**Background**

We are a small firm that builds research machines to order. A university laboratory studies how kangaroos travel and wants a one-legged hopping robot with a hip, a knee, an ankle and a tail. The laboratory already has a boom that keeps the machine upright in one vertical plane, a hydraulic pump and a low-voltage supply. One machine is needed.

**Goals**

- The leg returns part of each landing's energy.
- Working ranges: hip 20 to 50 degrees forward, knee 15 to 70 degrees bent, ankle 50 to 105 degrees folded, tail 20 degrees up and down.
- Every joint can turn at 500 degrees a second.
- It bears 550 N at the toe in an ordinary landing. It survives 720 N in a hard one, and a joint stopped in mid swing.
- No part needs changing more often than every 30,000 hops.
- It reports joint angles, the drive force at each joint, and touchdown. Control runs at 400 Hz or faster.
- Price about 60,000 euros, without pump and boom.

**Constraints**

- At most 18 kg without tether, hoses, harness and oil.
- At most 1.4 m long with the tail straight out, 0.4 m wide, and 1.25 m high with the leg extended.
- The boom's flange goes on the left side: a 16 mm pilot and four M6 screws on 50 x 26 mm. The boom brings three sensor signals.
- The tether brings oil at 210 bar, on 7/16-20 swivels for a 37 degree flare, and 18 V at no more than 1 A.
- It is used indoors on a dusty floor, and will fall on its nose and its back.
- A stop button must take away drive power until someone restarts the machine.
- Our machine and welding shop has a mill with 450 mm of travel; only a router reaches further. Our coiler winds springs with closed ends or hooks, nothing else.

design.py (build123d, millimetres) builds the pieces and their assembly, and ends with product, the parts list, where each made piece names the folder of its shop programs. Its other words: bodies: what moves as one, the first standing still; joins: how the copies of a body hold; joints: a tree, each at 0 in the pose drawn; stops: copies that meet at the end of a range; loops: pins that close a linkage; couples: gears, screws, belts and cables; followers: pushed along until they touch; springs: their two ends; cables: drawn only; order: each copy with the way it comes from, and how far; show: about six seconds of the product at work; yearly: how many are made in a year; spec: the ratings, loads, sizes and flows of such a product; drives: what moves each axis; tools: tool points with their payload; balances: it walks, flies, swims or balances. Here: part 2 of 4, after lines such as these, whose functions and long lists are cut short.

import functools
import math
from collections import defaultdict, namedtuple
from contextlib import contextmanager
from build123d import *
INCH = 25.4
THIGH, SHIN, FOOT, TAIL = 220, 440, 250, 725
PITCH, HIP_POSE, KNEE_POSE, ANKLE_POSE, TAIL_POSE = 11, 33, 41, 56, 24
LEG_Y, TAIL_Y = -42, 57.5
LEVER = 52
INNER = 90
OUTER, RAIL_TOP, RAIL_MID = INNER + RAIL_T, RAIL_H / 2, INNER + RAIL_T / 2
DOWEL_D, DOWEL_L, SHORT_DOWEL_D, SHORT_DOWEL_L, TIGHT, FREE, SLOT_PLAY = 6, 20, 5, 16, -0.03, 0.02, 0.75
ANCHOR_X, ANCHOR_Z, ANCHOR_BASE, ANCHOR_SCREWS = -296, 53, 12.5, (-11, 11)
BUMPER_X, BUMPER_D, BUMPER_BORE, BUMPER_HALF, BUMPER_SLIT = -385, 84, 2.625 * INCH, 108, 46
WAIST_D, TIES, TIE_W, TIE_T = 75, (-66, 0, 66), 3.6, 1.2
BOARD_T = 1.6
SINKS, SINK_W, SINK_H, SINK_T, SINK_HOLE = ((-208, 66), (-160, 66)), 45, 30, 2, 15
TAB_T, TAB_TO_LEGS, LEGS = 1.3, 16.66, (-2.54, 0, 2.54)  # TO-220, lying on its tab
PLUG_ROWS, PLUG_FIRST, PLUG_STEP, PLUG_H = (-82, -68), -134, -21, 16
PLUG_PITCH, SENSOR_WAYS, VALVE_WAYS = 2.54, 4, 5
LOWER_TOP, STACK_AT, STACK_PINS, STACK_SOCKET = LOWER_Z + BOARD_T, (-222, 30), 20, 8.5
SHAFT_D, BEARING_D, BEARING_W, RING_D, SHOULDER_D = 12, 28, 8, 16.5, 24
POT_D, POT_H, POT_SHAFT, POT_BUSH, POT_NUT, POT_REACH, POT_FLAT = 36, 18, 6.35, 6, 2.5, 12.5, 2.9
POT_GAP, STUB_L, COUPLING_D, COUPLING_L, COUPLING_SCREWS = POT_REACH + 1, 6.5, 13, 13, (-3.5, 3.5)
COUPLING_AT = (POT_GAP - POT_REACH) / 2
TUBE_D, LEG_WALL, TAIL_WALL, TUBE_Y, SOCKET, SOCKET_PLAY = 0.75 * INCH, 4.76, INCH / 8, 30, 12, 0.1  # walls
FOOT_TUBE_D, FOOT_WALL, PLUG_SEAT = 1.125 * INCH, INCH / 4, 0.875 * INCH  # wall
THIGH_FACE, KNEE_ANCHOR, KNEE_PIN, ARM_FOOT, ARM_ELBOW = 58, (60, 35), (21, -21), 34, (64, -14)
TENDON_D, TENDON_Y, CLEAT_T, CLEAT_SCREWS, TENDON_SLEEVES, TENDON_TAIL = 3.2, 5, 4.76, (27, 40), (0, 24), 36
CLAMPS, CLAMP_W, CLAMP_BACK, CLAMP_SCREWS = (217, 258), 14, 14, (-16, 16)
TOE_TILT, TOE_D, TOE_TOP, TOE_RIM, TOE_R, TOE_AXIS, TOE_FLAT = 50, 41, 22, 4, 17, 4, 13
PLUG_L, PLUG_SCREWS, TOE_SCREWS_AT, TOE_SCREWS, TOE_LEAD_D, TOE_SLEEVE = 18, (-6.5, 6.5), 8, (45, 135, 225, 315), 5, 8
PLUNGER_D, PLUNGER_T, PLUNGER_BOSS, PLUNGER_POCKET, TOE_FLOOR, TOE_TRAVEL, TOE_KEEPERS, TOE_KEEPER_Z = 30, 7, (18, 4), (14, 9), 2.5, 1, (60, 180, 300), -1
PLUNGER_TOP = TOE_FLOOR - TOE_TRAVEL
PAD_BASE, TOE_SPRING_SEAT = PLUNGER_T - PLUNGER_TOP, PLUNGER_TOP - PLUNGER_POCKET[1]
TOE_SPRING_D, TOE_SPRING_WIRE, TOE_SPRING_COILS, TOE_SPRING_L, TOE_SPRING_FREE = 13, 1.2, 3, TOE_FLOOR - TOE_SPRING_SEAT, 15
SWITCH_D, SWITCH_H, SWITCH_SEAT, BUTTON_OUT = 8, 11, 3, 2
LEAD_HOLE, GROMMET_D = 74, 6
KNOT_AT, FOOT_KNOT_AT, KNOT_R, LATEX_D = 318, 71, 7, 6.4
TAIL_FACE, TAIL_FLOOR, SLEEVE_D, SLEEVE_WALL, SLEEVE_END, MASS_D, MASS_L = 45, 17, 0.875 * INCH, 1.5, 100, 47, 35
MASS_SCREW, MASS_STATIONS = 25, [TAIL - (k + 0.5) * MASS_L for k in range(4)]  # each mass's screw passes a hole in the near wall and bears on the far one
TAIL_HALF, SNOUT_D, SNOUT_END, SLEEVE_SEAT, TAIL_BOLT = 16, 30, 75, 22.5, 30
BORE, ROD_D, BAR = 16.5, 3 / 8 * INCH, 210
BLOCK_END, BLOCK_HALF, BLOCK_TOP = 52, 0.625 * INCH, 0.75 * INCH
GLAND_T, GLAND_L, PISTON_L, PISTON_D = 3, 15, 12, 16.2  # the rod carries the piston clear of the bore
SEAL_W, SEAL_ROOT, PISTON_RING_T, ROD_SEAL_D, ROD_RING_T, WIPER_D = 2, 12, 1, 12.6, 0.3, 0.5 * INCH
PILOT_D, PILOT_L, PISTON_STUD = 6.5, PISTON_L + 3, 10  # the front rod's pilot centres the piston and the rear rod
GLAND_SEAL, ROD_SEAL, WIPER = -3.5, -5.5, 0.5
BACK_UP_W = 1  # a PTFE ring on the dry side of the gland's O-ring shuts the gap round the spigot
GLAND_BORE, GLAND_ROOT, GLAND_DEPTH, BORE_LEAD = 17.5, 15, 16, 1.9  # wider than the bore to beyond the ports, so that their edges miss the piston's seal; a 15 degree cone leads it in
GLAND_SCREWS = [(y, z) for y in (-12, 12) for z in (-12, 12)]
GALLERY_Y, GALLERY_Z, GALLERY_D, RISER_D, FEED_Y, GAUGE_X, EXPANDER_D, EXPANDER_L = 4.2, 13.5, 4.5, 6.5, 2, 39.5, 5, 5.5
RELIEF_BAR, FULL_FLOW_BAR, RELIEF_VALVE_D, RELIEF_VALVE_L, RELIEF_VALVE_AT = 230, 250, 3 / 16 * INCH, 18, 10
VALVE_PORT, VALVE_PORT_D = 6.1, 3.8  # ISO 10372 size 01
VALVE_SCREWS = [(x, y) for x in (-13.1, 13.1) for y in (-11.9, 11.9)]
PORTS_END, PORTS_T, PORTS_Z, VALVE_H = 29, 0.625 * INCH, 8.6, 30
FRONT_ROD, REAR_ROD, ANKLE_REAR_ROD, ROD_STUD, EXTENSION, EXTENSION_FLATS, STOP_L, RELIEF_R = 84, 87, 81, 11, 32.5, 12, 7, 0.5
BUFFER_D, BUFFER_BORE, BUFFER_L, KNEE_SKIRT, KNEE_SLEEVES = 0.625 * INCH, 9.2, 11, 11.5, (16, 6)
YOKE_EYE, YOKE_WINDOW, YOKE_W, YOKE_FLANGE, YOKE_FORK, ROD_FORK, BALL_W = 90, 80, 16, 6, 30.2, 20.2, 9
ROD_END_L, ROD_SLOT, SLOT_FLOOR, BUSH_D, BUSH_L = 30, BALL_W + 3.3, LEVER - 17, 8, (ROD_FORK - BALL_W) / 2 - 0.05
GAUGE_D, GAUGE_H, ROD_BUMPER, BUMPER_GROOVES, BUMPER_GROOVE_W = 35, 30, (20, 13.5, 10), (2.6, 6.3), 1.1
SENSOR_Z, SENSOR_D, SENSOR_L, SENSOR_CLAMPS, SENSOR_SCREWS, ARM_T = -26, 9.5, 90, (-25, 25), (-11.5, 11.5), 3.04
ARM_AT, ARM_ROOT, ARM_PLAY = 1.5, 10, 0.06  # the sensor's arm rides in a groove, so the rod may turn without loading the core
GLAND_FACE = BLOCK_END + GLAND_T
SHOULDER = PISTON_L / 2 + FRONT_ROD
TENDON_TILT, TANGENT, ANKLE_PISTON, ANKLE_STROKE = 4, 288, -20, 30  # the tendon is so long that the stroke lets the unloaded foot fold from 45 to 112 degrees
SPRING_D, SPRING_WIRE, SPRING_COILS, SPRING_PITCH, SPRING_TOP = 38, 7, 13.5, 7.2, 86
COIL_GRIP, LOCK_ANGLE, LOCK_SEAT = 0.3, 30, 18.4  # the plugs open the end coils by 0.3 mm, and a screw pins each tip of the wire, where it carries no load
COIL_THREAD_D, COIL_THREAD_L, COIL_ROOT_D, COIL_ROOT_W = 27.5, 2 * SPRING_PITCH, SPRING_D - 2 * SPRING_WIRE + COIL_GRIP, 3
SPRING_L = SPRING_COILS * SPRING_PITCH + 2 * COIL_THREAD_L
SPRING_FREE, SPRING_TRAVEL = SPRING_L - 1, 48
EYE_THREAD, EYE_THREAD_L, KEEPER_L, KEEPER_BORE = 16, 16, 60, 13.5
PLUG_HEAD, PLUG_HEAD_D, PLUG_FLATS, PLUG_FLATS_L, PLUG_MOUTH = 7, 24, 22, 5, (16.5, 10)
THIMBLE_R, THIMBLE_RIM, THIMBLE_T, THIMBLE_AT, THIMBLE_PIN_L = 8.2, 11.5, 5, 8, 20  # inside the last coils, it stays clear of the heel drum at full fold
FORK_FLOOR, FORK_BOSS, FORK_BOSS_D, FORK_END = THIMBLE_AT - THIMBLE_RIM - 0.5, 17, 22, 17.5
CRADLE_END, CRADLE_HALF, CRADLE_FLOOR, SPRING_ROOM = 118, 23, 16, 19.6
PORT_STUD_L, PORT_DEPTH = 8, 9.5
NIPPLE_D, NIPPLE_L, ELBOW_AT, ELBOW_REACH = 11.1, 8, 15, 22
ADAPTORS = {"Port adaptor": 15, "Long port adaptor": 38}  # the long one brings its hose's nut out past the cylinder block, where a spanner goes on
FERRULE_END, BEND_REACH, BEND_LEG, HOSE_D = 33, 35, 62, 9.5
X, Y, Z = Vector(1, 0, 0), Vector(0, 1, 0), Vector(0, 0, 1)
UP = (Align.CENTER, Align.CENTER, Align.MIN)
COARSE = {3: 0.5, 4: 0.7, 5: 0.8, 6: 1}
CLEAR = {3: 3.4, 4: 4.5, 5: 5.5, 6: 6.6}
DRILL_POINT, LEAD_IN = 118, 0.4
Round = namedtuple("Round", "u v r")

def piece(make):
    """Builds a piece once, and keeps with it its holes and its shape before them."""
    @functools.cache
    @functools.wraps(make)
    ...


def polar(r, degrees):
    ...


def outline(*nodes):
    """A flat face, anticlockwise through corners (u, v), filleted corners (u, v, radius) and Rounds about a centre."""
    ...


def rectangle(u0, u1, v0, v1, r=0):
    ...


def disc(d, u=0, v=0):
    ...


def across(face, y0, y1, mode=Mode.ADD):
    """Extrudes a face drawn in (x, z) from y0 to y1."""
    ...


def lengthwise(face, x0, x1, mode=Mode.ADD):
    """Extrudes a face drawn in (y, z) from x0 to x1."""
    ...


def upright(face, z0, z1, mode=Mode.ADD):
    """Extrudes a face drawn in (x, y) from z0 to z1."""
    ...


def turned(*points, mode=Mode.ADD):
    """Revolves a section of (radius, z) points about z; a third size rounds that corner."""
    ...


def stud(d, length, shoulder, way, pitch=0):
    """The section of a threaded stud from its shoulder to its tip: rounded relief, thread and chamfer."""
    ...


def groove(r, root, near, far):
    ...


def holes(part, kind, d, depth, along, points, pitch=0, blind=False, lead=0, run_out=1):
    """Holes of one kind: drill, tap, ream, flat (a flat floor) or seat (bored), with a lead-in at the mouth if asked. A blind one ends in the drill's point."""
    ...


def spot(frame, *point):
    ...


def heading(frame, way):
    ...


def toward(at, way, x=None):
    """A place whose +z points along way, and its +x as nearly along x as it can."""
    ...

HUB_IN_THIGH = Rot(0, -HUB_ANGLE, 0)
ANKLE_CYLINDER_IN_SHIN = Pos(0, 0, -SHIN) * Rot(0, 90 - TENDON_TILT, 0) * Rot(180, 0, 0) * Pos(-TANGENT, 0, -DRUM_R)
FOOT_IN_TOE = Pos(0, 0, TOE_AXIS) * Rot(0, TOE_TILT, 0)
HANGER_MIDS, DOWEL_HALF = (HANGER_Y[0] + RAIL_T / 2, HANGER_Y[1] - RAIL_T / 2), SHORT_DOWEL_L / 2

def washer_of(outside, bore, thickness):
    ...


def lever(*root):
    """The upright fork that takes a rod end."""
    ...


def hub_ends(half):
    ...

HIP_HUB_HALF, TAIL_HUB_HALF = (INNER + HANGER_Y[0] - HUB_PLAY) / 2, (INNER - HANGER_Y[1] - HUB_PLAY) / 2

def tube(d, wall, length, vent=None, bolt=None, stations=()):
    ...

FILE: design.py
@piece
def make_toe_plug():
    r = PLUG_SEAT / 2 - 0.1
    with BuildPart() as p:
        turned((0, 0), (r, 0), (r, PLUG_L - 0.8), (r - 0.8, PLUG_L), (0, PLUG_L))
        holes(p, "drill", TOE_LEAD_D, PLUG_L, -Z, [(0, 0, PLUG_L)])
        holes(p, "drill", CLEAR[4], PLUG_L, -Z, [(0, y, PLUG_L) for y in PLUG_SCREWS])
        for angle in TOE_SCREWS:
            holes(p, "tap", 3, 5.5, polar(-1, angle), [(*polar(r, angle), TOE_SCREWS_AT)], blind=True)
    return p.part


@piece
def make_toe_block():
    r, lean = TOE_D / 2, heading(FOOT_IN_TOE, -Z)
    with BuildPart() as p:
        turned((0, -TOE_RIM), (r, -TOE_RIM), (r, TOE_TOP - 5), (r - 5, TOE_TOP), (0, TOE_TOP))
        split(bisect_by=Plane(FOOT_IN_TOE * Pos(0, 0, TOE_FLAT)), keep=Keep.BOTTOM)
        holes(p, "flat", PLUNGER_D, TOE_RIM + TOE_FLOOR, Z, [(0, 0, -TOE_RIM)])
        holes(p, "flat", SWITCH_D + 0.1, SWITCH_SEAT, Z, [(0, 0, TOE_FLOOR)])
        for angle in TOE_KEEPERS:
            holes(p, "tap", 3, r - PLUNGER_D / 2 + 0.2, polar(-1, angle), [(*polar(r, angle), TOE_KEEPER_Z)])
        holes(p, "drill", TOE_LEAD_D, TOE_FLAT - 1, lean, [spot(FOOT_IN_TOE, 0, 0, TOE_FLAT)], blind=True)
        holes(p, "tap", 4, 8, lean, [spot(FOOT_IN_TOE, 0, y, TOE_FLAT) for y in PLUG_SCREWS], blind=True)
    return p.part


@piece
def make_toe_pad():
    with BuildPart() as p:
        Sphere(TOE_R)
        split(bisect_by=Plane.XY.offset(PAD_BASE), keep=Keep.TOP)
        holes(p, "flat", *PLUNGER_BOSS, Z, [(0, 0, PAD_BASE)])
    return p.part


@piece
def make_toe_plunger():  # the tips of three screws stand in its rim and keep it in
    r, boss, end = PLUNGER_D / 2 - 0.15, PLUNGER_BOSS[0] / 2 - 0.05, PAD_BASE + PLUNGER_BOSS[1]
    with BuildPart() as p:
        turned((0, -PLUNGER_TOP), (r - 0.4, -PLUNGER_TOP), (r, 0.4 - PLUNGER_TOP), (r, PAD_BASE), (boss, PAD_BASE), (boss, end - 1), (boss - 1, end), (0, end))
        holes(p, "flat", *PLUNGER_POCKET, Z, [(0, 0, -PLUNGER_TOP)])
        for angle in TOE_KEEPERS:
            holes(p, "drill", 3 + TOE_TRAVEL, 3.5, polar(-1, angle), [(*polar(r, angle), TOE_TRAVEL / 2 - TOE_KEEPER_Z)], blind=True)
    return p.part


@piece
def make_toe_spring():
    return washer_of(TOE_SPRING_D, TOE_SPRING_D - 2 * TOE_SPRING_WIRE, TOE_SPRING_L)


@piece
def make_clamp_bar():
    with BuildPart() as p:
        upright(outline((-1, -37), (-1, 37), (4 - CLAMP_BACK, 37), (-CLAMP_BACK, 33), (-CLAMP_BACK, -33), (4 - CLAMP_BACK, -37)), -CLAMP_W / 2, CLAMP_W / 2)
        for y in (-TUBE_Y, TUBE_Y):
            upright(disc(TUBE_D, 0, y), -CLAMP_W / 2, CLAMP_W / 2, Mode.SUBTRACT)
        holes(p, "drill", CLEAR[5], CLAMP_BACK - 1, X, [(-CLAMP_BACK, y, 0) for y in CLAMP_SCREWS])
    return p.part


@piece
def make_cradle():
    in_shin = ANKLE_CYLINDER_IN_SHIN.inverse()
    normal, origin = heading(in_shin, X), spot(in_shin, CLAMP_BACK, 0, 0)
    base = lambda x: (x, origin.Z - (x - origin.X) * normal.X / normal.Z)
    start, inside, step = GLAND_FACE, GLAND_FACE + YOKE_FLANGE, GLAND_FACE + YOKE_FLANGE + 4
    with BuildPart() as p:
        across(outline((start, -BLOCK_HALF), (CRADLE_END - 12, -BLOCK_HALF), (CRADLE_END, -4), base(CRADLE_END), base(start)), -CRADLE_HALF, CRADLE_HALF)
        across(rectangle(inside + 7, CRADLE_END - 10, -8, 10, 6), -CRADLE_HALF, CRADLE_HALF, Mode.SUBTRACT)
        upright(outline((inside, -SPRING_ROOM, 3.5), (CRADLE_END, -SPRING_ROOM), (CRADLE_END, SPRING_ROOM), (inside, SPRING_ROOM, 3.5)), -BLOCK_HALF, CRADLE_FLOOR, Mode.SUBTRACT)
        upright(outline((step, -12, 6), (CRADLE_END, -12), (CRADLE_END, 12), (step, 12, 6)), CRADLE_FLOOR, SPRING_ROOM, Mode.SUBTRACT)
        lengthwise(outline((-8, -BLOCK_HALF), (8, -BLOCK_HALF), Round(0, 0, 8)), start, inside, Mode.SUBTRACT)  # the rod and the sensor's arm pass here
        holes(p, "drill", CLEAR[4], YOKE_FLANGE, X, [(start, y, z) for y, z in GLAND_SCREWS])
        holes(p, "tap", 5, 9, normal, [spot(in_shin, CLAMP_BACK, y, -s) for y in CLAMP_SCREWS for s in CLAMPS])
    return p.part


EYE_L = SPRING_TOP - PLUG_HEAD - ANKLE_PISTON - SHOULDER
ARM_GROOVE = groove(7, ARM_ROOT / 2, ARM_AT, ARM_AT + ARM_T + ARM_PLAY)
PLUG_SPAN = SPRING_L - COIL_THREAD_L
STEM_END = PLUG_SPAN - FORK_BOSS
UPPER_LOCK, LOWER_LOCK = LOCK_ANGLE, 360 * COIL_THREAD_L / SPRING_PITCH - LOCK_ANGLE


def on_coil(r, angle):
    """A place beside the wire, so many degrees along it, that looks outward."""
    return toward((*polar(r, angle), SPRING_PITCH * angle / 360), polar(1, angle))


@piece
def make_spring_eye():  # it joins the rod to the spring's upper plug
    head = ARM_GROOVE[-1][1]
    with BuildPart() as p:
        turned((0, 0), (6.5, 0), (7, 0.5), *ARM_GROOVE[:3], (10, head), (10, EYE_L), *stud(EYE_THREAD, EYE_THREAD_L, EYE_L, 1, pitch=1))
        upright(disc(22) - rectangle(-12, 12, -8.5, 8.5), head, EYE_L, Mode.SUBTRACT)  # for a 17 mm spanner
        holes(p, "tap", 6, ROD_STUD + 2, Z, [(0, 0, 0)], blind=True)
    return p.part


# Hooks would take 1570 MPa at a landing, and the shop's coiler forms no other end that pulls: a plain-ended spring is bought, and two coils at each end are screwed onto a plug
# 61 N/mm. A landing's 2700 N give 850 MPa in the coils with Wahl's factor, and the keeper stops them at 930, 58 % of the wire's strength; past that the ankle's relief valve gives way at 3570 N
# At that stress a spring of this size has a finite life: it is peened pulled open, so that the shot reaches inside the coils, and is changed every 50 000 hops
@piece
def make_tendon_spring():
    coil = Edge.make_helix(SPRING_PITCH, SPRING_L, (SPRING_D - SPRING_WIRE) / 2)
    with BuildPart() as p:
        sweep(Plane(coil @ 0, z_dir=coil % 0) * disc(SPRING_WIRE), coil, is_frenet=True)
        with Locations(*(on_coil(LOCK_SEAT, angle) for angle in (UPPER_LOCK, LOWER_LOCK + 360 * PLUG_SPAN / SPRING_PITCH))):
            Cylinder(3, 1, align=UP, mode=Mode.SUBTRACT)
            Cylinder(1.6, 2 * SPRING_WIRE, mode=Mode.SUBTRACT)
    return p.part


def coil_thread():
    """A right-hand groove with 45 degree flanks, in which the spring's end coils lie."""
    root, crest = COIL_ROOT_D / 2, COIL_THREAD_D / 2 + 0.2
    half, mouth = COIL_ROOT_W / 2, COIL_ROOT_W / 2 + crest - root
    section = Plane.XZ * outline((root, -half), (crest, -mouth), (crest, mouth), (root, half))
    turn = Solid.sweep(section, Wire([Edge.make_helix(SPRING_PITCH, SPRING_PITCH, root)]), is_frenet=True)
    for k in range(-1, 3):
        add(Pos(0, 0, k * SPRING_PITCH) * turn, mode=Mode.SUBTRACT)


def lock_hole(part, angle, depth, blind):
    place = on_coil(COIL_ROOT_D / 2, angle)
    holes(part, "tap", 3, depth, heading(place, -Z), [place.position], blind=blind)


@piece
def make_spring_plug():  # the keeper slides in its stem, and holds the ankle if the spring breaks
    r, head, stem, guide = COIL_THREAD_D / 2, PLUG_HEAD_D / 2, 9, KEEPER_L - SPRING_TRAVEL
    with BuildPart() as p:
        turned((0, -PLUG_HEAD), (head, -PLUG_HEAD), (head, 0), (r, 2), (r, COIL_THREAD_L - 2), (r - 2, COIL_THREAD_L), (stem, COIL_THREAD_L), (stem, STEM_END - 0.5), (stem - 0.5, STEM_END), (0, STEM_END))
        coil_thread()
        upright(disc(COIL_THREAD_D) - rectangle(-r, r, -PLUG_FLATS / 2, PLUG_FLATS / 2), -PLUG_HEAD, PLUG_FLATS_L - PLUG_HEAD, Mode.SUBTRACT)  # for a 22 mm spanner
        holes(p, "drill", 8.1, guide, -Z, [(0, 0, STEM_END)], blind=True)
        holes(p, "flat", KEEPER_BORE, PLUG_HEAD + STEM_END - guide, Z, [(0, 0, -PLUG_HEAD)])
        holes(p, "flat", *PLUG_MOUTH, Z, [(0, 0, -PLUG_HEAD)])
        holes(p, "tap", EYE_THREAD, EYE_THREAD_L + 2 - PLUG_MOUTH[1], Z, [(0, 0, PLUG_MOUTH[1] - PLUG_HEAD)], pitch=1, blind=True)
        lock_hole(p, UPPER_LOCK, (COIL_ROOT_D - PLUG_MOUTH[0]) / 2 + 0.2, False)
    return p.part


@piece
def make_spring_fork():  # the lower plug, which carries the thimble; the coils keep its pin in
    r, boss, slit = COIL_THREAD_D / 2, FORK_BOSS_D / 2, THIMBLE_T / 2 + 0.15
    with BuildPart() as p:
        turned((0, -FORK_BOSS), (boss - 0.5, -FORK_BOSS), (boss, 0.5 - FORK_BOSS), (boss, 0), (r - 2, 0), (r, 2), (r, FORK_END - 2), (r - 2, FORK_END), (0, FORK_END))
        coil_thread()
        across(rectangle(-slit, slit, FORK_FLOOR, FORK_END), -r, r, Mode.SUBTRACT)
        holes(p, "tap", 6, 12.5, Z, [(0, 0, -FORK_BOSS)], blind=True)
        holes(p, "ream", DOWEL_D + TIGHT, COIL_THREAD_D, -X, [(r, 0, THIMBLE_AT)])
        lock_hole(p, LOWER_LOCK, 5, True)
    return p.part


@piece
def make_tendon_thimble():
    half = THIMBLE_T / 2
    with BuildPart() as p:
        turned((0, -half), (THIMBLE_RIM, -half), *groove(THIMBLE_RIM, THIMBLE_R, -1.7, 1.7), (THIMBLE_RIM, half), (0, half))
        holes(p, "drill", DOWEL_D + 0.1, THIMBLE_T, -Z, [(0, 0, half)])
    return p.part


@piece
def make_tail_hub():
    with BuildPart() as p:
        across(outline(Round(0, 0, TAIL_HALF), (TAIL_FACE, -TAIL_HALF), (TAIL_FACE, TAIL_HALF)), -TAIL_HALF, TAIL_HALF)
        lengthwise(disc(SNOUT_D), TAIL_FACE, SNOUT_END)
        hub_ends(TAIL_HUB_HALF)
        lever(Round(0, 0, 16), (26, 16), (14, 16, 6))
        holes(p, "ream", SHAFT_D + 0.03, 2 * TAIL_HUB_HALF, Y, [(0, -TAIL_HUB_HALF, 0)], lead=LEAD_IN)
        holes(p, "ream", BUSH_D, ROD_FORK, Y, [(0, -ROD_FORK / 2, LEVER)], lead=LEAD_IN)
        holes(p, "drill", 4.2, 2 * TAIL_HALF, Y, [(TAIL_BOLT, -TAIL_HALF, 0)])
        holes(p, "flat", SLEEVE_SEAT, SNOUT_END - TAIL_FLOOR, -X, [(SNOUT_END, 0, 0)])
        holes(p, "tap", 6, 11, X, [(-16, 0, 0)])
    return p.part


@piece
def make_tail_sleeve():
    return tube(SLEEVE_D, SLEEVE_WALL, SLEEVE_END - TAIL_FLOOR, bolt=TAIL_BOLT - TAIL_FLOOR)


@piece
def make_tail_tube():
    return tube(TUBE_D, TAIL_WALL, TAIL - TAIL_FLOOR, bolt=TAIL_BOLT - TAIL_FLOOR, stations=[s - TAIL_FLOOR for s in MASS_STATIONS])


@piece
def make_tail_mass():
    r = MASS_D / 2
    with BuildPart() as p:
        turned((0, 0), (r - 1, 0), (r, 1), (r, MASS_L - 1), (r - 1, MASS_L), (0, MASS_L))
        holes(p, "drill", 49 / 64 * INCH, MASS_L, -Z, [(0, 0, MASS_L)])
        holes(p, "tap", 6, r - 8, -X, [(r, 0, MASS_L / 2)])
    return p.part


# ---------------------------------------------------------------- cylinder

@piece
def make_cylinder_block():
    with BuildPart() as p:
        lengthwise(rectangle(-BLOCK_HALF, BLOCK_HALF, -BLOCK_HALF, BLOCK_TOP), -BLOCK_END, BLOCK_END)
        holes(p, "ream", BORE, 2 * BLOCK_END, X, [(-BLOCK_END, 0, 0)])
        for end in (-1, 1):
            mouth, inward = end * BLOCK_END, X * -end
            holes(p, "ream", GLAND_BORE, GLAND_DEPTH, inward, [(mouth, 0, 0)], blind=True, lead=LEAD_IN, run_out=0.5)
            add(Solid.make_cone(GLAND_BORE / 2, BORE / 2, BORE_LEAD, Plane((end * (BLOCK_END - GLAND_DEPTH), 0, 0), z_dir=inward)), mode=Mode.SUBTRACT)
            relief, feed = ((mouth, side * end * GALLERY_Y, GALLERY_Z) for side in (1, -1))
            holes(p, "drill", GALLERY_D, BLOCK_END + 0.2, inward, [feed], blind=True)
            holes(p, "ream", RELIEF_VALVE_D, BLOCK_END - RELIEF_VALVE_AT, inward, [relief], blind=True, run_out=RELIEF_VALVE_AT)
            holes(p, "ream", EXPANDER_D, EXPANDER_L + 0.2, inward, [relief, feed], blind=True)
            holes(p, "tap", 4, 10.5, inward, [(mouth, y, z) for y, z in GLAND_SCREWS], blind=True)
        ends = (-GAUGE_X, GAUGE_X)
        holes(p, "tap", 8, 9, Z, [(x, 0, -BLOCK_HALF) for x in ends], pitch=1)  # gauge ports M8 x 1, ISO 9974-1
        holes(p, "tap", 8, 9, -Y, [(x, BLOCK_HALF, 0) for x in ends], pitch=1)
        holes(p, "drill", RISER_D, BLOCK_HALF + GALLERY_Z + 1, Z, [(x, 0, -BLOCK_HALF) for x in ends], blind=True)
        holes(p, "drill", VALVE_PORT_D, BLOCK_TOP - GALLERY_Z + 1, -Z, [(end * VALVE_PORT, -end * FEED_Y, BLOCK_TOP) for end in (-1, 1)], blind=True)
        holes(p, "tap", 4, 9.5, -Z, [(x, y, BLOCK_TOP) for x, y in VALVE_SCREWS], blind=True)
        holes(p, "tap", 3, 7, Z, [(x, y, -BLOCK_HALF) for x in SENSOR_CLAMPS for y in SENSOR_SCREWS], blind=True)
    return p.part


def seal_groove(r, root, middle, back_up=0):
    return groove(r, root, middle + SEAL_W / 2 + back_up, middle - SEAL_W / 2)


@piece
def make_gland():
    r, nose = GLAND_BORE / 2 - 0.02, 6.5 - GLAND_L
    with BuildPart() as p:
        turned((0, GLAND_T), (22, GLAND_T), (22, 0), (r, 0), *seal_groove(r, GLAND_ROOT / 2, GLAND_SEAL, BACK_UP_W), (r, nose + 0.5), (r - 0.5, nose), (6.5, nose), (6.5, -GLAND_L), (0, -GLAND_L))
        upright(rectangle(-BLOCK_HALF, BLOCK_HALF, -BLOCK_HALF, BLOCK_HALF, 2), -GLAND_L, GLAND_T, Mode.INTERSECT)
        for d, middle in ((ROD_SEAL_D, ROD_SEAL), (WIPER_D, WIPER)):
            upright(disc(d), middle - SEAL_W / 2, middle + SEAL_W / 2, Mode.SUBTRACT)
        holes(p, "ream", ROD_D + 0.03, GLAND_T + GLAND_L, Z, [(0, 0, -GLAND_L)])
        holes(p, "drill", CLEAR[4], GLAND_T, -Z, [(x, y, GLAND_T) for x, y in GLAND_SCREWS])
    return p.part


@piece
def make_piston():
    r, end = PISTON_D / 2, PISTON_L / 2
    with BuildPart() as p:
        turned((0, end), (r - 0.5, end), (r, end - 0.5), *seal_groove(r, SEAL_ROOT / 2, 0), (r, 0.5 - end), (r - 0.5, -end), (0, -end))
        holes(p, "ream", PILOT_D, PISTON_L, -Z, [(0, 0, end)])
    return p.part


def rod_land(length):
    """A rod's ground length, with a lead-in for its seal at the outer end."""
    r = ROD_D / 2
    return [(r - 0.3, length), (r, length - 1), (r, 0)]


@piece
def make_front_rod():
    r = PILOT_D / 2 - 0.01
    with BuildPart() as p:
        turned(*stud(6, ROD_STUD, FRONT_ROD, 1)[::-1], *rod_land(FRONT_ROD), (r, 0), (r, 0.3 - PILOT_L), (r - 0.3, -PILOT_L), *stud(6, PISTON_STUD, -PILOT_L, -1))
    return p.part


def rear_rod(length, end):
    seat = PILOT_L - PISTON_L + 0.5
    with BuildPart() as p:
        turned(*end, *rod_land(length), (0, 0))
        holes(p, "ream", PILOT_D, seat, Z, [(0, 0, 0)], blind=True)
        holes(p, "tap", 6, seat + PISTON_STUD + 2, Z, [(0, 0, 0)], blind=True)
    return p.part


@piece
def make_rear_rod():
    return rear_rod(REAR_ROD, stud(6, STOP_L, REAR_ROD, 1)[::-1])


@piece
def make_ankle_rear_rod():  # its full diameter still fills the wiper when the piston meets the front gland
    return rear_rod(ANKLE_REAR_ROD, [(0, ANKLE_REAR_ROD)])


def collar(skirt):
    r = BUFFER_D / 2
    with BuildPart() as p:
        turned((0, -skirt), (r, -skirt), (r, STOP_L - 0.5), (r - 0.5, STOP_L), (0, STOP_L))
        if skirt:
            holes(p, "flat", ROD_D + 0.175, skirt, Z, [(0, 0, -skirt)])
        holes(p, "tap", 6, STOP_L, -Z, [(0, 0, STOP_L)])
    return p.part


@piece
def make_rod_collar():
    return collar(0)


@piece
def make_knee_collar():
    return collar(KNEE_SKIRT)


@piece
def make_stroke_buffer():  # polyurethane, 60 Shore D
    return washer_of(BUFFER_D, BUFFER_BORE, BUFFER_L)


def knee_sleeve(length):  # between piston and glands, they stop the knee dead at 3 degrees past straight and at 82 bent, before anything else meets
    with BuildPart() as p:
        turned((0, 0), (6.5, 0), (6.5, length), (0, length))
        holes(p, "drill", 9.6, length, -Z, [(0, 0, length)])
    return p.part


@piece
def make_long_knee_sleeve():
    return knee_sleeve(KNEE_SLEEVES[0])


@piece
def make_short_knee_sleeve():
    return knee_sleeve(KNEE_SLEEVES[1])


@piece
def make_rod_extension():
    with BuildPart() as p:
        turned(*stud(6, ROD_STUD, EXTENSION, 1)[::-1], (7, EXTENSION), *ARM_GROOVE[::-1], (7, 0.5), (6.5, 0), (0, 0))
        upright(disc(16) - rectangle(-9, 9, -6, 6), 0, EXTENSION_FLATS, Mode.SUBTRACT)  # for a 12 mm spanner
        holes(p, "tap", 6, ROD_STUD + 2, Z, [(0, 0, 0)], blind=True)
    return p.part


@piece
def make_rod_bumper():  # a guard round the extension's end; the buffers in the yoke end the stroke
    outside, bore, length = ROD_BUMPER
    r = outside / 2
    with BuildPart() as p:
        turned((0, 0), (r, 0), *(point for z in BUMPER_GROOVES for point in groove(r, r - 1, z, z + BUMPER_GROOVE_W)), (r, length), (0, length))
        holes(p, "drill", bore, length, -Z, [(0, 0, length)])
    return p.part


@piece
def make_yoke():
    window = YOKE_WINDOW
    with BuildPart() as p:
        lengthwise(rectangle(-BLOCK_HALF, BLOCK_HALF, -BLOCK_HALF, BLOCK_HALF), -YOKE_FLANGE, 0)
        across(outline((0, -BLOCK_HALF), (0, BLOCK_HALF), (4 - window, BLOCK_HALF), Round(-YOKE_EYE, 0, 10), (4 - window, -BLOCK_HALF)), -YOKE_W / 2, YOKE_W / 2)
        across(rectangle(-window, -YOKE_FLANGE, -11.5, 11.5, 2.5), -YOKE_W / 2, YOKE_W / 2, Mode.SUBTRACT)
        holes(p, "ream", 12, YOKE_W, Y, [(-YOKE_EYE, -YOKE_W / 2, 0)], lead=LEAD_IN)
        holes(p, "drill", 11, YOKE_FLANGE, -X, [(0, 0, 0)])
        holes(p, "drill", CLEAR[4], YOKE_FLANGE, -X, [(0, y, z) for y, z in GLAND_SCREWS])
    return p.part


PORT_SEALS = [(end * VALVE_PORT, -end * FEED_Y / 2) for end in (-1, 1)]

@piece
def make_port_plate():
    with BuildPart() as p:
        upright(rectangle(-PORTS_END, PORTS_END, -BLOCK_HALF, BLOCK_HALF), 0, PORTS_T)
        holes(p, "drill", CLEAR[4], PORTS_T, -Z, [(x, y, PORTS_T) for x, y in VALVE_SCREWS])
        holes(p, "drill", VALVE_PORT_D, PORTS_T, -Z, [(x, 0, PORTS_T) for x in (-VALVE_PORT, VALVE_PORT)])
        holes(p, "flat", 10, 1.2, Z, [(x, y, 0) for x, y in PORT_SEALS])  # O-rings 7 x 1.5
        holes(p, "drill", VALVE_PORT_D, PORTS_T - PORTS_Z, -Z, [(0, y, PORTS_T) for y in (-VALVE_PORT, VALVE_PORT)], blind=True)
        for end in (-1, 1):  # oil ports M10 x 1, ISO 9974-1
            mouth = [(end * PORTS_END, end * VALVE_PORT, PORTS_Z)]
            holes(p, "drill", 4.5, PORTS_END + 2.5, X * -end, mouth, blind=True)
            holes(p, "tap", 10, PORT_DEPTH, X * -end, mouth, pitch=1, blind=True)
    return p.part


@piece
def make_sensor_clamp():
    axis = -SENSOR_Z - BLOCK_HALF
    with BuildPart() as p:
        lengthwise(rectangle(-15, 15, 0, 4), -6, 6)
        lengthwise(rectangle(-8, 8, 0, axis + 9), -6, 6)
        holes(p, "drill", SENSOR_D + 0.1, 12, -X, [(6, 0, axis)])
        holes(p, "drill", CLEAR[3], 4, -Z, [(0, y, 4) for y in SENSOR_SCREWS])
        holes(p, "tap", 3, 5, -Z, [(0, 0, axis + 9)])
    return p.part


@piece
def make_sensor_arm():
    with BuildPart() as p:
        upright(outline((7.5, 2.5, 1), (-7.5, 2.5, 1), (-7.5, -6), Round(0, SENSOR_Z, 5), (7.5, -6)), 0, ARM_T)
        mouth = ARM_ROOT / 2 + 0.1
        upright(outline((mouth, 5), (-mouth, 5), Round(0, -0.2, mouth)), 0, ARM_T, Mode.SUBTRACT)
        holes(p, "drill", CLEAR[3], ARM_T, -Z, [(0, SENSOR_Z, ARM_T)])
    return p.part


# ---------------------------------------------------------------- bought parts

def hexagon(flats):
    return outline(*(polar(flats / math.sqrt(3), 60 * k) for k in range(6)))


KEYS, SET_SCREW_TIP = {3: 2.5, 4: 3, 5: 4, 6: 5}, 0.38


@piece
def make_cap_screw(d, length):  # ISO 4762
    head = {3: 5.5, 4: 7, 5: 8.5, 6: 10}[d] / 2
    with BuildPart() as p:
        turned((0, -length), (0.39 * d, -length), (d / 2, 0.12 * d - length), (d / 2, 0), (head, 0), (head, 0.9 * d), (0.9 * head, d), (0, d))
        upright(hexagon(KEYS[d]), 0.45 * d, d, Mode.SUBTRACT)
    return p.part


@piece
def make_button_screw(d, length):  # ISO 7380
    head, high = 0.95 * d, 0.55 * d
    with BuildPart() as p:
        turned((0, -length), (0.39 * d, -length), (d / 2, 0.12 * d - length), (d / 2, 0), (head, 0), (head, 0.15 * high), (0.8 * head, 0.6 * high), (0.42 * head, high), (0, high))
        upright(hexagon({3: 2, 4: 2.5}[d]), 0.4 * high, high, Mode.SUBTRACT)
    return p.part


@piece
def make_set_screw(d, length):  # ISO 4026
    with BuildPart() as p:
        turned((0, -length), (SET_SCREW_TIP * d, -length), (d / 2, 0.12 * d - length), (d / 2, 0), (0, 0))
        upright(hexagon(d / 2), -0.39 * d, 0, Mode.SUBTRACT)
    return p.part


@piece
def make_nut(d, flats, height, collar=0):
    with BuildPart() as p:
        upright(hexagon(flats), 0, height)
        if collar:
            upright(disc(0.92 * flats), height, height + collar)
        upright(disc(d), 0, height + collar, Mode.SUBTRACT)
    return p.part


@piece
def make_washer(bore, outside, thickness):
    return washer_of(outside, bore, thickness)


@piece
def make_shoulder_screw(d, length, thread, tail, neck, neck_length, head, high, socket):  # ISO 7379
    tip, top, edge = 0.6 * COARSE[thread], length + high, 0.04 * head
    with BuildPart() as p:
        turned((0, -tail), (thread / 2 - tip, -tail), (thread / 2, tip - tail), (thread / 2, -neck_length), (neck / 2, -neck_length), (neck / 2, 0), (0.47 * d, 0), (d / 2, 0.03 * d),
               (d / 2, length - 2), (0.47 * d, length - 2), (0.47 * d, length), (head / 2, length), (head / 2, top - edge), (head / 2 - edge, top), (0, top))
        upright(hexagon(d / 2), top - socket, top, Mode.SUBTRACT)
    return p.part


@piece
def make_bearing_inner():
    return washer_of(17.1, SHAFT_D, BEARING_W)


@piece
def make_bearing_outer():
    with BuildPart() as p:
        turned((8.6, 0.3), (11.5, 0.3), (11.5, 0), (BEARING_D / 2, 0), (BEARING_D / 2, BEARING_W), (11.5, BEARING_W), (11.5, BEARING_W - 0.3), (8.6, BEARING_W - 0.3))
    return p.part


@piece
def make_o_ring(bore, cord):
    with BuildPart() as p:
        Torus((bore + cord) / 2, cord / 2)
    return p.part


@piece
def make_rod_end():
    with BuildPart() as p:
        across(disc(18), -3.375, 3.375)
        upright(disc(10), -ROD_END_L, -7.7)
        upright(hexagon(11), -ROD_END_L, 5 - ROD_END_L)
        upright(disc(6), -ROD_END_L, 12 - ROD_END_L, Mode.SUBTRACT)
        Sphere(6.38, mode=Mode.SUBTRACT)
    return p.part


@piece
def make_rod_end_ball():
    with BuildPart() as p:
        Sphere(6.35)
        Box(13, BALL_W, 13, mode=Mode.INTERSECT)
        across(disc(6), -BALL_W / 2, BALL_W / 2, Mode.SUBTRACT)
    return p.part


VALVE_SEAT = 6


@piece
def make_servovalve():  # pressure enters at -y, and returns at +y
    with BuildPart() as p:
        upright(rectangle(-21, 21, -BLOCK_HALF, BLOCK_HALF, 2), 0, 16)
        lengthwise(rectangle(-12, 12, 1.5, 14.5, 3), -25, 25)  # the spool's end caps
        upright(rectangle(-19, 19, -BLOCK_HALF + 1, BLOCK_HALF - 1, 6), 16, VALVE_H)  # the torque motor's cover
        fillet(p.edges().group_by(Axis.Z)[-1], 2.5)
        for x, y in VALVE_SCREWS:
            upright(disc(8.4, x, y), VALVE_SEAT, VALVE_H, Mode.SUBTRACT)
            upright(rectangle(x - 4.2, x + 4.2, min(y, 2 * y), max(y, 2 * y)), VALVE_SEAT, VALVE_H, Mode.SUBTRACT)
            upright(disc(CLEAR[4], x, y), 0, VALVE_SEAT, Mode.SUBTRACT)
        for angle in range(0, 360, 90):
            upright(disc(VALVE_PORT_D, *polar(VALVE_PORT, angle)), 0, 8, Mode.SUBTRACT)
        lengthwise(disc(7, 0, 23), -23, -18)  # the lead's grommet
    return p.part


def port_stud(d):  # ISO 9974-2
    return [(d / 2 - 0.8, -PORT_STUD_L), (d / 2, 0.8 - PORT_STUD_L), (d / 2, 0)]


@piece
def make_pressure_transducer():
    r = GAUGE_D / 2
    with BuildPart() as p:
        turned((0, -PORT_STUD_L), *port_stud(8), (6, 0), (6, 6), (r - 1, 6), (r, 7), (r, GAUGE_H - 1), (r - 1, GAUGE_H), (4, GAUGE_H), (4, GAUGE_H + 5), (0, GAUGE_H + 5))
        upright(hexagon(14), 0, 6)
        upright(disc(3), -PORT_STUD_L, 4, Mode.SUBTRACT)
    return p.part


@piece
def make_port_plug(d):
    with BuildPart() as p:
        turned((0, -PORT_STUD_L), *port_stud(d), (d / 2 + 2, 0), (d / 2 + 2, 2.5), (d / 2 + 1.5, 3), (0, 3))
        upright(hexagon(d / 2), -1, 3, Mode.SUBTRACT)
    return p.part


@piece
def make_port_adaptor(length):
    with BuildPart() as p:
        turned((2, -PORT_STUD_L), *port_stud(10), (NIPPLE_D / 2, 0), (NIPPLE_D / 2, length), (2, length))
        upright(hexagon(14) - disc(4), 0, 5)
    return p.part


def branch(ways):
    with BuildPart() as p:
        turned((0, -PORT_STUD_L), *port_stud(10), (6.5, 0), (6.5, ELBOW_AT + 5.5), (5.5, ELBOW_AT + 6.5), (0, ELBOW_AT + 6.5))
        upright(hexagon(14), 1.5, 6)  # the lock nut over its seal and retaining ring
        for way in ways:
            lengthwise(disc(NIPPLE_D, 0, ELBOW_AT), min(0, way * ELBOW_REACH), max(0, way * ELBOW_REACH))
        for way in ways:
            lengthwise(disc(4, 0, ELBOW_AT), min(0, way * ELBOW_REACH), max(0, way * ELBOW_REACH), Mode.SUBTRACT)
        upright(disc(4.2), -PORT_STUD_L, ELBOW_AT + 2.1, Mode.SUBTRACT)
    return p.part


@piece
def make_port_elbow():
    return branch([1])


@piece
def make_port_tee():
    return branch([-1, 1])


@piece
def make_insert(d, length):  # as expanded in its hole
    with BuildPart() as p:
        Cylinder(d / 2 + 0.02, length, align=UP)
    return p.part


def swivel_nut():
    upright(hexagon(14.3), 1 - NIPPLE_L, 6.5)
    upright(disc(NIPPLE_D), 1 - NIPPLE_L, 0, Mode.SUBTRACT)


@piece
def make_straight_hose_end():
    with BuildPart() as p:
        swivel_nut()
        turned((0, 6.5), (4, 6.5), (4, 8), (6.3, 9), (6.3, FERRULE_END), (0, FERRULE_END))
        upright(disc(4), 0, FERRULE_END, Mode.SUBTRACT)
    return p.part


@piece
def make_bent_hose_end():
    bend, ferrule = 14, BEND_LEG - 26
    path = Wire([Edge.make_line((0, 0, 0), (0, 0, BEND_REACH - bend)), Edge.make_tangent_arc((0, 0, BEND_REACH - bend), Z, (bend, 0, BEND_REACH)),
                 Edge.make_line((bend, 0, BEND_REACH), (BEND_LEG, 0, BEND_REACH))])
    with BuildPart() as p:
        swivel_nut()
        sweep(disc(6.35), path)
        lengthwise(disc(12.6, 0, BEND_REACH), ferrule, BEND_LEG)
        lengthwise(Pos(0, BEND_REACH) * hexagon(12), ferrule - 7, ferrule)
        sweep(disc(4), path, mode=Mode.SUBTRACT)
    return p.part


@piece
def make_pot_case():
    r = POT_D / 2
    with BuildPart() as p:
        turned((3.2, -POT_BUSH), (5, -POT_BUSH), (5, 0), (r, 0), (r, POT_H - 1), (r - 1, POT_H), (0, POT_H), (0, 10.1), (3.2, 10.1))
        for x in (-4, 0, 4):  # solder turrets
            upright(disc(2, x, 5), POT_H, POT_H + 4)
    return p.part


@piece
def make_pot_shaft():
    with BuildPart() as p:
        upright(disc(POT_SHAFT), -POT_REACH, 10)
        upright(rectangle(POT_FLAT, 4, -4, 4), -POT_REACH, -POT_BUSH, Mode.SUBTRACT)
    return p.part


@piece
def make_pot_coupling():
    r, half = COUPLING_D / 2, COUPLING_L / 2
    with BuildPart() as p:
        turned((0, -half), (r, -half), *groove(r, r - 1, -1.2, 1.2), (r, half), (0, half))
        upright(disc(POT_SHAFT + 0.02), -half, half, Mode.SUBTRACT)
        for z in COUPLING_SCREWS:
            lengthwise(disc(3, 0, z), 0, r, Mode.SUBTRACT)
    return p.part


@piece
def make_length_sensor():
    with BuildPart() as p:
        upright(disc(SENSOR_D), -SENSOR_L / 2, SENSOR_L / 2)
        upright(disc(3.6), 2 - SENSOR_L / 2, SENSOR_L / 2, Mode.SUBTRACT)
    return p.part


@piece
def make_sensor_core():
    with BuildPart() as p:
        upright(disc(3), -100, ARM_T + 4)
    return p.part


@piece
def make_toe_switch():
    with BuildPart() as p:
        turned((2.05, 0), (SWITCH_D / 2, 0), (SWITCH_D / 2, SWITCH_H), (0, SWITCH_H), (0, 5), (2.05, 5))
    return p.part


@piece
def make_toe_button():
    with BuildPart() as p:
        upright(disc(4), -BUTTON_OUT, 3.4)
    return p.part


@piece
def make_standoff(length, male):
    with BuildPart() as p:
        turned((0, 0), (2.8, 0), (3.24, 0.44), (3.24, length - 0.44), (2.8, length), (0, length))
        upright(Rot(0, 0, 30) * hexagon(5.5), 0, length, Mode.INTERSECT)
        upright(disc(3), length - (6 if male else 8), length, Mode.SUBTRACT)
        if male:
            turned((0, 0), (1.18, 0), (1.18, -0.75), (1.5, -0.75), (1.5, -5.7), (1.2, -6), (0, -6))
        else:
            upright(disc(3), 0, 8, Mode.SUBTRACT)
    return p.part


@piece
def make_heat_sink():
    half = SINK_W / 2
    with BuildPart() as p:
        Box(SINK_W, SINK_W, SINK_H, align=UP)
        upright(rectangle(SINK_T - half, half - SINK_T, SINK_T - half, half - SINK_T), SINK_T, SINK_H, Mode.SUBTRACT)
        for k in range(-3, 4):  # the fingers
            across(rectangle(5.5 * k - 0.9, 5.5 * k + 0.9, 6, SINK_H), -half, half, Mode.SUBTRACT)
            lengthwise(rectangle(5.5 * k - 0.9, 5.5 * k + 0.9, 6, SINK_H), -half, half, Mode.SUBTRACT)
        for way in (-1, 1):
            upright(disc(CLEAR[3], way * SINK_HOLE), 0, SINK_T, Mode.SUBTRACT)
        upright(rectangle(-4, 1, -5, 5, 2), 0, SINK_T, Mode.SUBTRACT)  # for the regulator's legs
    return p.part


@piece
def make_regulator():
    with BuildPart() as p:
        upright(rectangle(-12.8, 2.8, -5, 5) - disc(3.7), 0, TAB_T)
        upright(rectangle(-12.8, -3.6, -5, 5), TAB_T, 4.5)
        for y in LEGS:
            lengthwise(rectangle(y - 0.5, y + 0.5, 2.3, 2.8), -TAB_TO_LEGS - 0.5, -12.8)
            upright(disc(0.9, -TAB_TO_LEGS, y), -SINK_T - BOARD_T - 1, 2.5)
    return p.part


@piece
def make_lead_socket(ways):
    half = ways * PLUG_PITCH / 2
    with BuildPart() as p:
        upright(rectangle(-half, half, -2.9, 2.9), 0, 3.2)
        upright(rectangle(-half, half, 2, 2.9), 0, 10)  # the wall that keys and locks the plug
    return p.part


@piece
def make_lead_plug(ways):
    half = ways * PLUG_PITCH / 2
    with BuildPart() as p:
        upright(rectangle(-half - 0.1, half + 0.1, -4.5, 2), 3.2, PLUG_H)
        for x in (k * PLUG_PITCH - half for k in range(1, ways)):
            upright(rectangle(x - 0.4, x + 0.4, -4.5, -3.5), 6, PLUG_H, Mode.SUBTRACT)
    return p.part


@piece
def make_stack_strip(height):
    with BuildPart() as p:
        Box(STACK_PINS * 2.54, 5.08, height, align=UP)
    return p.part


@piece
def make_round_tie(d):
    with BuildPart() as p:
        upright(disc(d + 2 * TIE_T) - disc(d), -TIE_W / 2, TIE_W / 2)
        upright(rectangle(d / 2, d / 2 + 4.5, -3.2, 3.2), -2.2, 2.2)
    return p.part


def knot_of(d):
    return -d / 2 - LATEX_D / 2 - 4


@piece
def make_latex_loop(d, loose_end=False):
    with BuildPart() as p:
        Torus(d / 2 + LATEX_D / 2 - 0.5, LATEX_D / 2)  # pulled tight
        with Locations((knot_of(d), 0, 0)):
            Sphere(KNOT_R, rotation=(20, 30, 0))
        if loose_end:
            path = Edge.make_three_point_arc((knot_of(d) - 2, 2, -1), (-27, 30, -2), (-35, 60, 4))
            sweep(Plane(path @ 0, z_dir=path % 0) * disc(LATEX_D), path)
    return p.part


@piece
def make_latex_tube(length):
    return washer_of(LATEX_D, LATEX_D / 2, length)


# What each cable tie is drawn round: a leg's tube or a rail's edge, and the leads beside it
RAIL_EDGE = lambda side: (Round(side * INNER, -2.7, 0), Round(side * INNER, -RAIL_TOP, 0), Round(side * OUTER, -RAIL_TOP, 0))
TIED = {"Shin": (Round(0, TUBE_Y, TUBE_D / 2), Round(4, 46, 2.5), Round(-4, 46, 2.5)),
        "Thigh": (Round(0, TUBE_Y, TUBE_D / 2), Round(15.6, TUBE_Y, 3.4), Round(0, TUBE_Y, TUBE_D / 2), Round(-27, 38, 7.5)),
        "Harness": (*RAIL_EDGE(-1)[::-1], Round(-125, 0, 7.5)), "Tether": (*RAIL_EDGE(1), Round(112, -4, 2.5))}


@piece
def make_cable_tie(place):
    with BuildPart() as p:
        upright(outline(*(n._replace(r=n.r + TIE_T) for n in TIED[place])) - outline(*TIED[place]), -TIE_W / 2, TIE_W / 2)
    return p.part


@piece
def make_dowel(d, length):  # ISO 2338
    r, chamfer = d / 2, d / 10
    with BuildPart() as p:
        turned((0, 0), (r - chamfer, 0), (r, chamfer), (r, length - chamfer), (r - chamfer, length), (0, length))
    return p.part


@piece
def make_grommet():
    r = GROMMET_D / 2
    with BuildPart() as p:
        turned((1.6, -FOOT_WALL - 0.5), (r - 0.4, -FOOT_WALL - 0.5), (r + 0.05, -FOOT_WALL), (r + 0.05, 0), (4.5, 0), (4.5, 1), (3.5, 2), (1.6, 2))
    return p.part


@piece
def make_tube_cap():
    r = TUBE_D / 2 - TAIL_WALL + 0.25
    with BuildPart() as p:
        turned((0, 0), (r - 2, 0), (r - 2, -11), (r - 0.6, -11), (r, -9), (r, 0), (TUBE_D / 2, 0), (TUBE_D / 2, 1.5), (TUBE_D / 2 - 1.5, 3), (0, 3))
    return p.part


@piece
def make_stop_sleeve():
    return washer_of(7.5, TENDON_D, 10)


# ---------------------------------------------------------------- putting it together
# Threads without a lock nut or a seal of their own, and the bearings' seats, take a medium anaerobic locker; the rods are tightened in soft jaws.

PLACES, BODIES, JOINS, ORDER = defaultdict(list), defaultdict(list, body=[]), [], []
benches = [ORDER]


def lay(name, body, place):
    PLACES[name].append(place)
    BODIES[body].append(f"{name}-{len(PLACES[name])}")
    return BODIES[body][-1]


def step(copies, way, travel):
    benches[-1].append({"put": copies, "from": way, "travel": travel})


def put(name, body, place, way=Z, travel=40, **how):
    """Adds a copy, which comes from way in its own coordinates."""
    copy = lay(name, body, place)
    if how:
        benches[-1].append({"put": [copy], **how})
    else:
        step([copy], heading(place, way), travel)
    return copy


@contextmanager
def aside(name, way=None, travel=None, **how):
    """What is put together on the bench, and then goes in as one."""
    benches.append([])
    yield
    steps = benches.pop()
    benches[-1].append({"group": name, "steps": steps})
    benches[-1].append({"put": [f"@{name}"], **(how or {"from": way, "travel": travel})})


def join(how, copy, *others):
    JOINS.extend([copy, other, how] for other in others)


def screws(size, body, frame, way, points, kind="Cap screw"):
    """Screws whose heads bear at the points and look along way."""
    step([lay(f"{kind} M{size[0]}x{size[1]}", body, frame * toward(p, way)) for p in points], heading(frame, way), size[1] + 8)


def set_screws(size, body, frame, way, tips):
    screws(size, body, frame, way, [Vector(tip) + way * size[1] for tip in tips], "Set screw")


def rings(name, body, frame, way, points):
    """Washers, nuts and the like that stand on the points."""
    step([lay(name, body, frame * toward(p, way)) for p in points], heading(frame, way), 25)


def bearing(housing, shaft, place, way, travel=25):
    step([lay("Bearing outer ring", housing, place), lay("Bearing inner ring", shaft, place)], way, travel)


def coupling(link, shaft):
    put("Pot coupling", link, shaft * Pos(0, 0, -COUPLING_AT), -Z, 20)


def pot(name, housing, link, place, shaft):
    """A potentiometer is turned in its thread until it reads mid scale at mid range, and locked there by its nut."""
    way = heading(place, Z)
    with aside(f"{name} potentiometer", way, 30):
        step([lay("Potentiometer", housing, place), lay("Potentiometer shaft", link, toward(place.position, way, heading(shaft, X)))], way, 30)
        put("Pot nut", housing, place * Pos(0, 0, -POT_NUT), -Z, 20)
    set_screws((3, 3), link, shaft, X, [(POT_FLAT, 0, z - COUPLING_AT) for z in COUPLING_SCREWS])


def dowels(holder, body, frame, way, points):
    """Short dowels, pressed half way into the holder's face at the points, from way."""
    join("press", holder, *(put("Short dowel", body, frame * toward(Vector(p) - way * DOWEL_HALF, way), travel=20) for p in points))


def bushes(lever, body, frame):
    join("press", lever, *(put("Lever bush", body, frame * toward((0, side * ROD_FORK / 2, 0), Y * -side), -Z, 10) for side in (-1, 1)))


def expanders(holder, body, frame, way, mouths):
    join("press", holder, *(put("Expander plug", body, frame * toward(Vector(p) - way * (EXPANDER_L + 0.1), way), travel=10) for p in mouths))


def pin(name, body, frame, fork, washer, nut, side):
    """A shoulder screw through a fork, with its head on that side."""
    put(name, body, frame * toward((0, side * (fork / 2 - int(fork)), 0), Y * side), travel=50)
    rings(f"Washer M{washer}", body, frame, Y * -side, [(0, -side * fork / 2, 0)])
    rings(f"Lock nut M{washer}", body, frame, Y * -side, [(0, -side * (fork / 2 + nut), 0)])


def leg_from(body):
    thigh = body * Pos(0, LEG_Y, 0) * Rot(0, HIP_POSE, 0)
    shin = thigh * Pos(0, 0, -THIGH) * Rot(0, -KNEE_POSE, 0)
    foot = shin * Pos(0, 0, -SHIN) * Rot(0, ANKLE_POSE, 0)
    return thigh, shin, foot, foot * Pos(0, 0, -FOOT) * FOOT_IN_TOE.inverse()


HIP_HEIGHT = TOE_R - leg_from(Rot(0, -PITCH, 0))[-1].position.Z
AT_BODY = Pos(0, 0, HIP_HEIGHT) * Rot(0, -PITCH, 0)
AT_THIGH, AT_SHIN, AT_FOOT, AT_TOE = leg_from(AT_BODY)
AT_HUB, AT_TAIL = AT_THIGH * HUB_IN_THIGH, AT_BODY * Pos(0, TAIL_Y, 0) * Rot(0, TAIL_POSE, 0)
AT_KNEE_FORK, AT_ANKLE_FORK = AT_THIGH * Pos(0, 0, -THIGH), AT_SHIN * Pos(0, 0, -SHIN)
BACK, ALOFT = heading(AT_BODY, X), heading(AT_BODY, Z)

Drive = namedtuple("Drive", "name fixed moving frame piston anchor pin")


def strut(name, anchor, lever_pin, extra):
    """A cylinder that hangs between two pins."""
    span = lever_pin.position - anchor.position
    behind = GLAND_FACE + YOKE_EYE
    frame = Plane(anchor.position, span, span.cross(Y)).location * Pos(behind, 0, 0)
    return Drive(name, f"{name} cylinder", f"{name} rod", frame, span.length - behind - SHOULDER - extra - ROD_END_L, anchor, lever_pin)


HIP_DRIVE = strut("hip", AT_BODY * Pos(ANCHOR_X, LEG_Y, ANCHOR_Z), AT_HUB * Pos(0, 0, LEVER), EXTENSION)
TAIL_DRIVE = strut("tail", AT_BODY * Pos(ANCHOR_X, TAIL_Y, ANCHOR_Z), AT_TAIL * Pos(0, 0, LEVER), EXTENSION)
KNEE_DRIVE = strut("knee", AT_THIGH * Pos(KNEE_ANCHOR[0], 0, KNEE_ANCHOR[1]), AT_SHIN * Pos(KNEE_PIN[0], 0, KNEE_PIN[1]), 0)
ANKLE_DRIVE = Drive("ankle", "shin", "ankle rod", AT_SHIN * ANKLE_CYLINDER_IN_SHIN, ANKLE_PISTON, None, None)
AT_SPRING = ANKLE_DRIVE.frame * toward((SPRING_TOP, 0, 0), X, -Z)
AT_SPRING_FORK = AT_SPRING * Pos(0, 0, PLUG_SPAN) * Rot(0, 0, 360 * PLUG_SPAN / SPRING_PITCH)
AT_THIMBLE = ANKLE_DRIVE.frame * Pos(SPRING_TOP + PLUG_SPAN + THIMBLE_AT, 0, 0)
AT_BUMPER = AT_BODY * Pos(BUMPER_X, 0, 0) * Rot(90, 0, 0)
RUBBERS = [(spot(AT_SHIN, knot_of(TUBE_D) - 2, side * TUBE_Y, -KNOT_AT - 6), spot(AT_FOOT, knot_of(FOOT_TUBE_D) - 4, side * 3.5, 4 - FOOT_KNOT_AT)) for side in (-1, 1)]
RUBBER_L = (RUBBERS[0][1] - RUBBERS[0][0]).length

End = namedtuple("End", "body at way")  # where a hose or lead leaves a piece
ENDS, ACTUATORS, STOPS = {}, {}, []


def end_of(body, frame, point, way):
    return End(body, spot(frame, *point), heading(frame, way))


def fitting(name, body, port):
    """Screws a fitting into a port, and gives the tips of its nipples."""
    put(name, body, port, travel=12)
    if name in ADAPTORS:
        return [end_of(body, port, (0, 0, ADAPTORS[name]), Z)]
    return [end_of(body, port, (way * ELBOW_REACH, 0, ELBOW_AT), X * way) for way in ((1, -1) if name == "Port tee" else (1,))]


def hose_end(nipple, bent_to=None):
    place = toward(nipple.at, nipple.way, bent_to)
    put("Hose end" if bent_to is None else "Bent hose end", nipple.body, place, travel=9)
    return end_of(nipple.body, place, *(((0, 0, FERRULE_END), Z) if bent_to is None else ((BEND_LEG, 0, BEND_REACH), X)))


def leaning(degrees, way, to):
    return way + to * math.tan(math.radians(degrees))
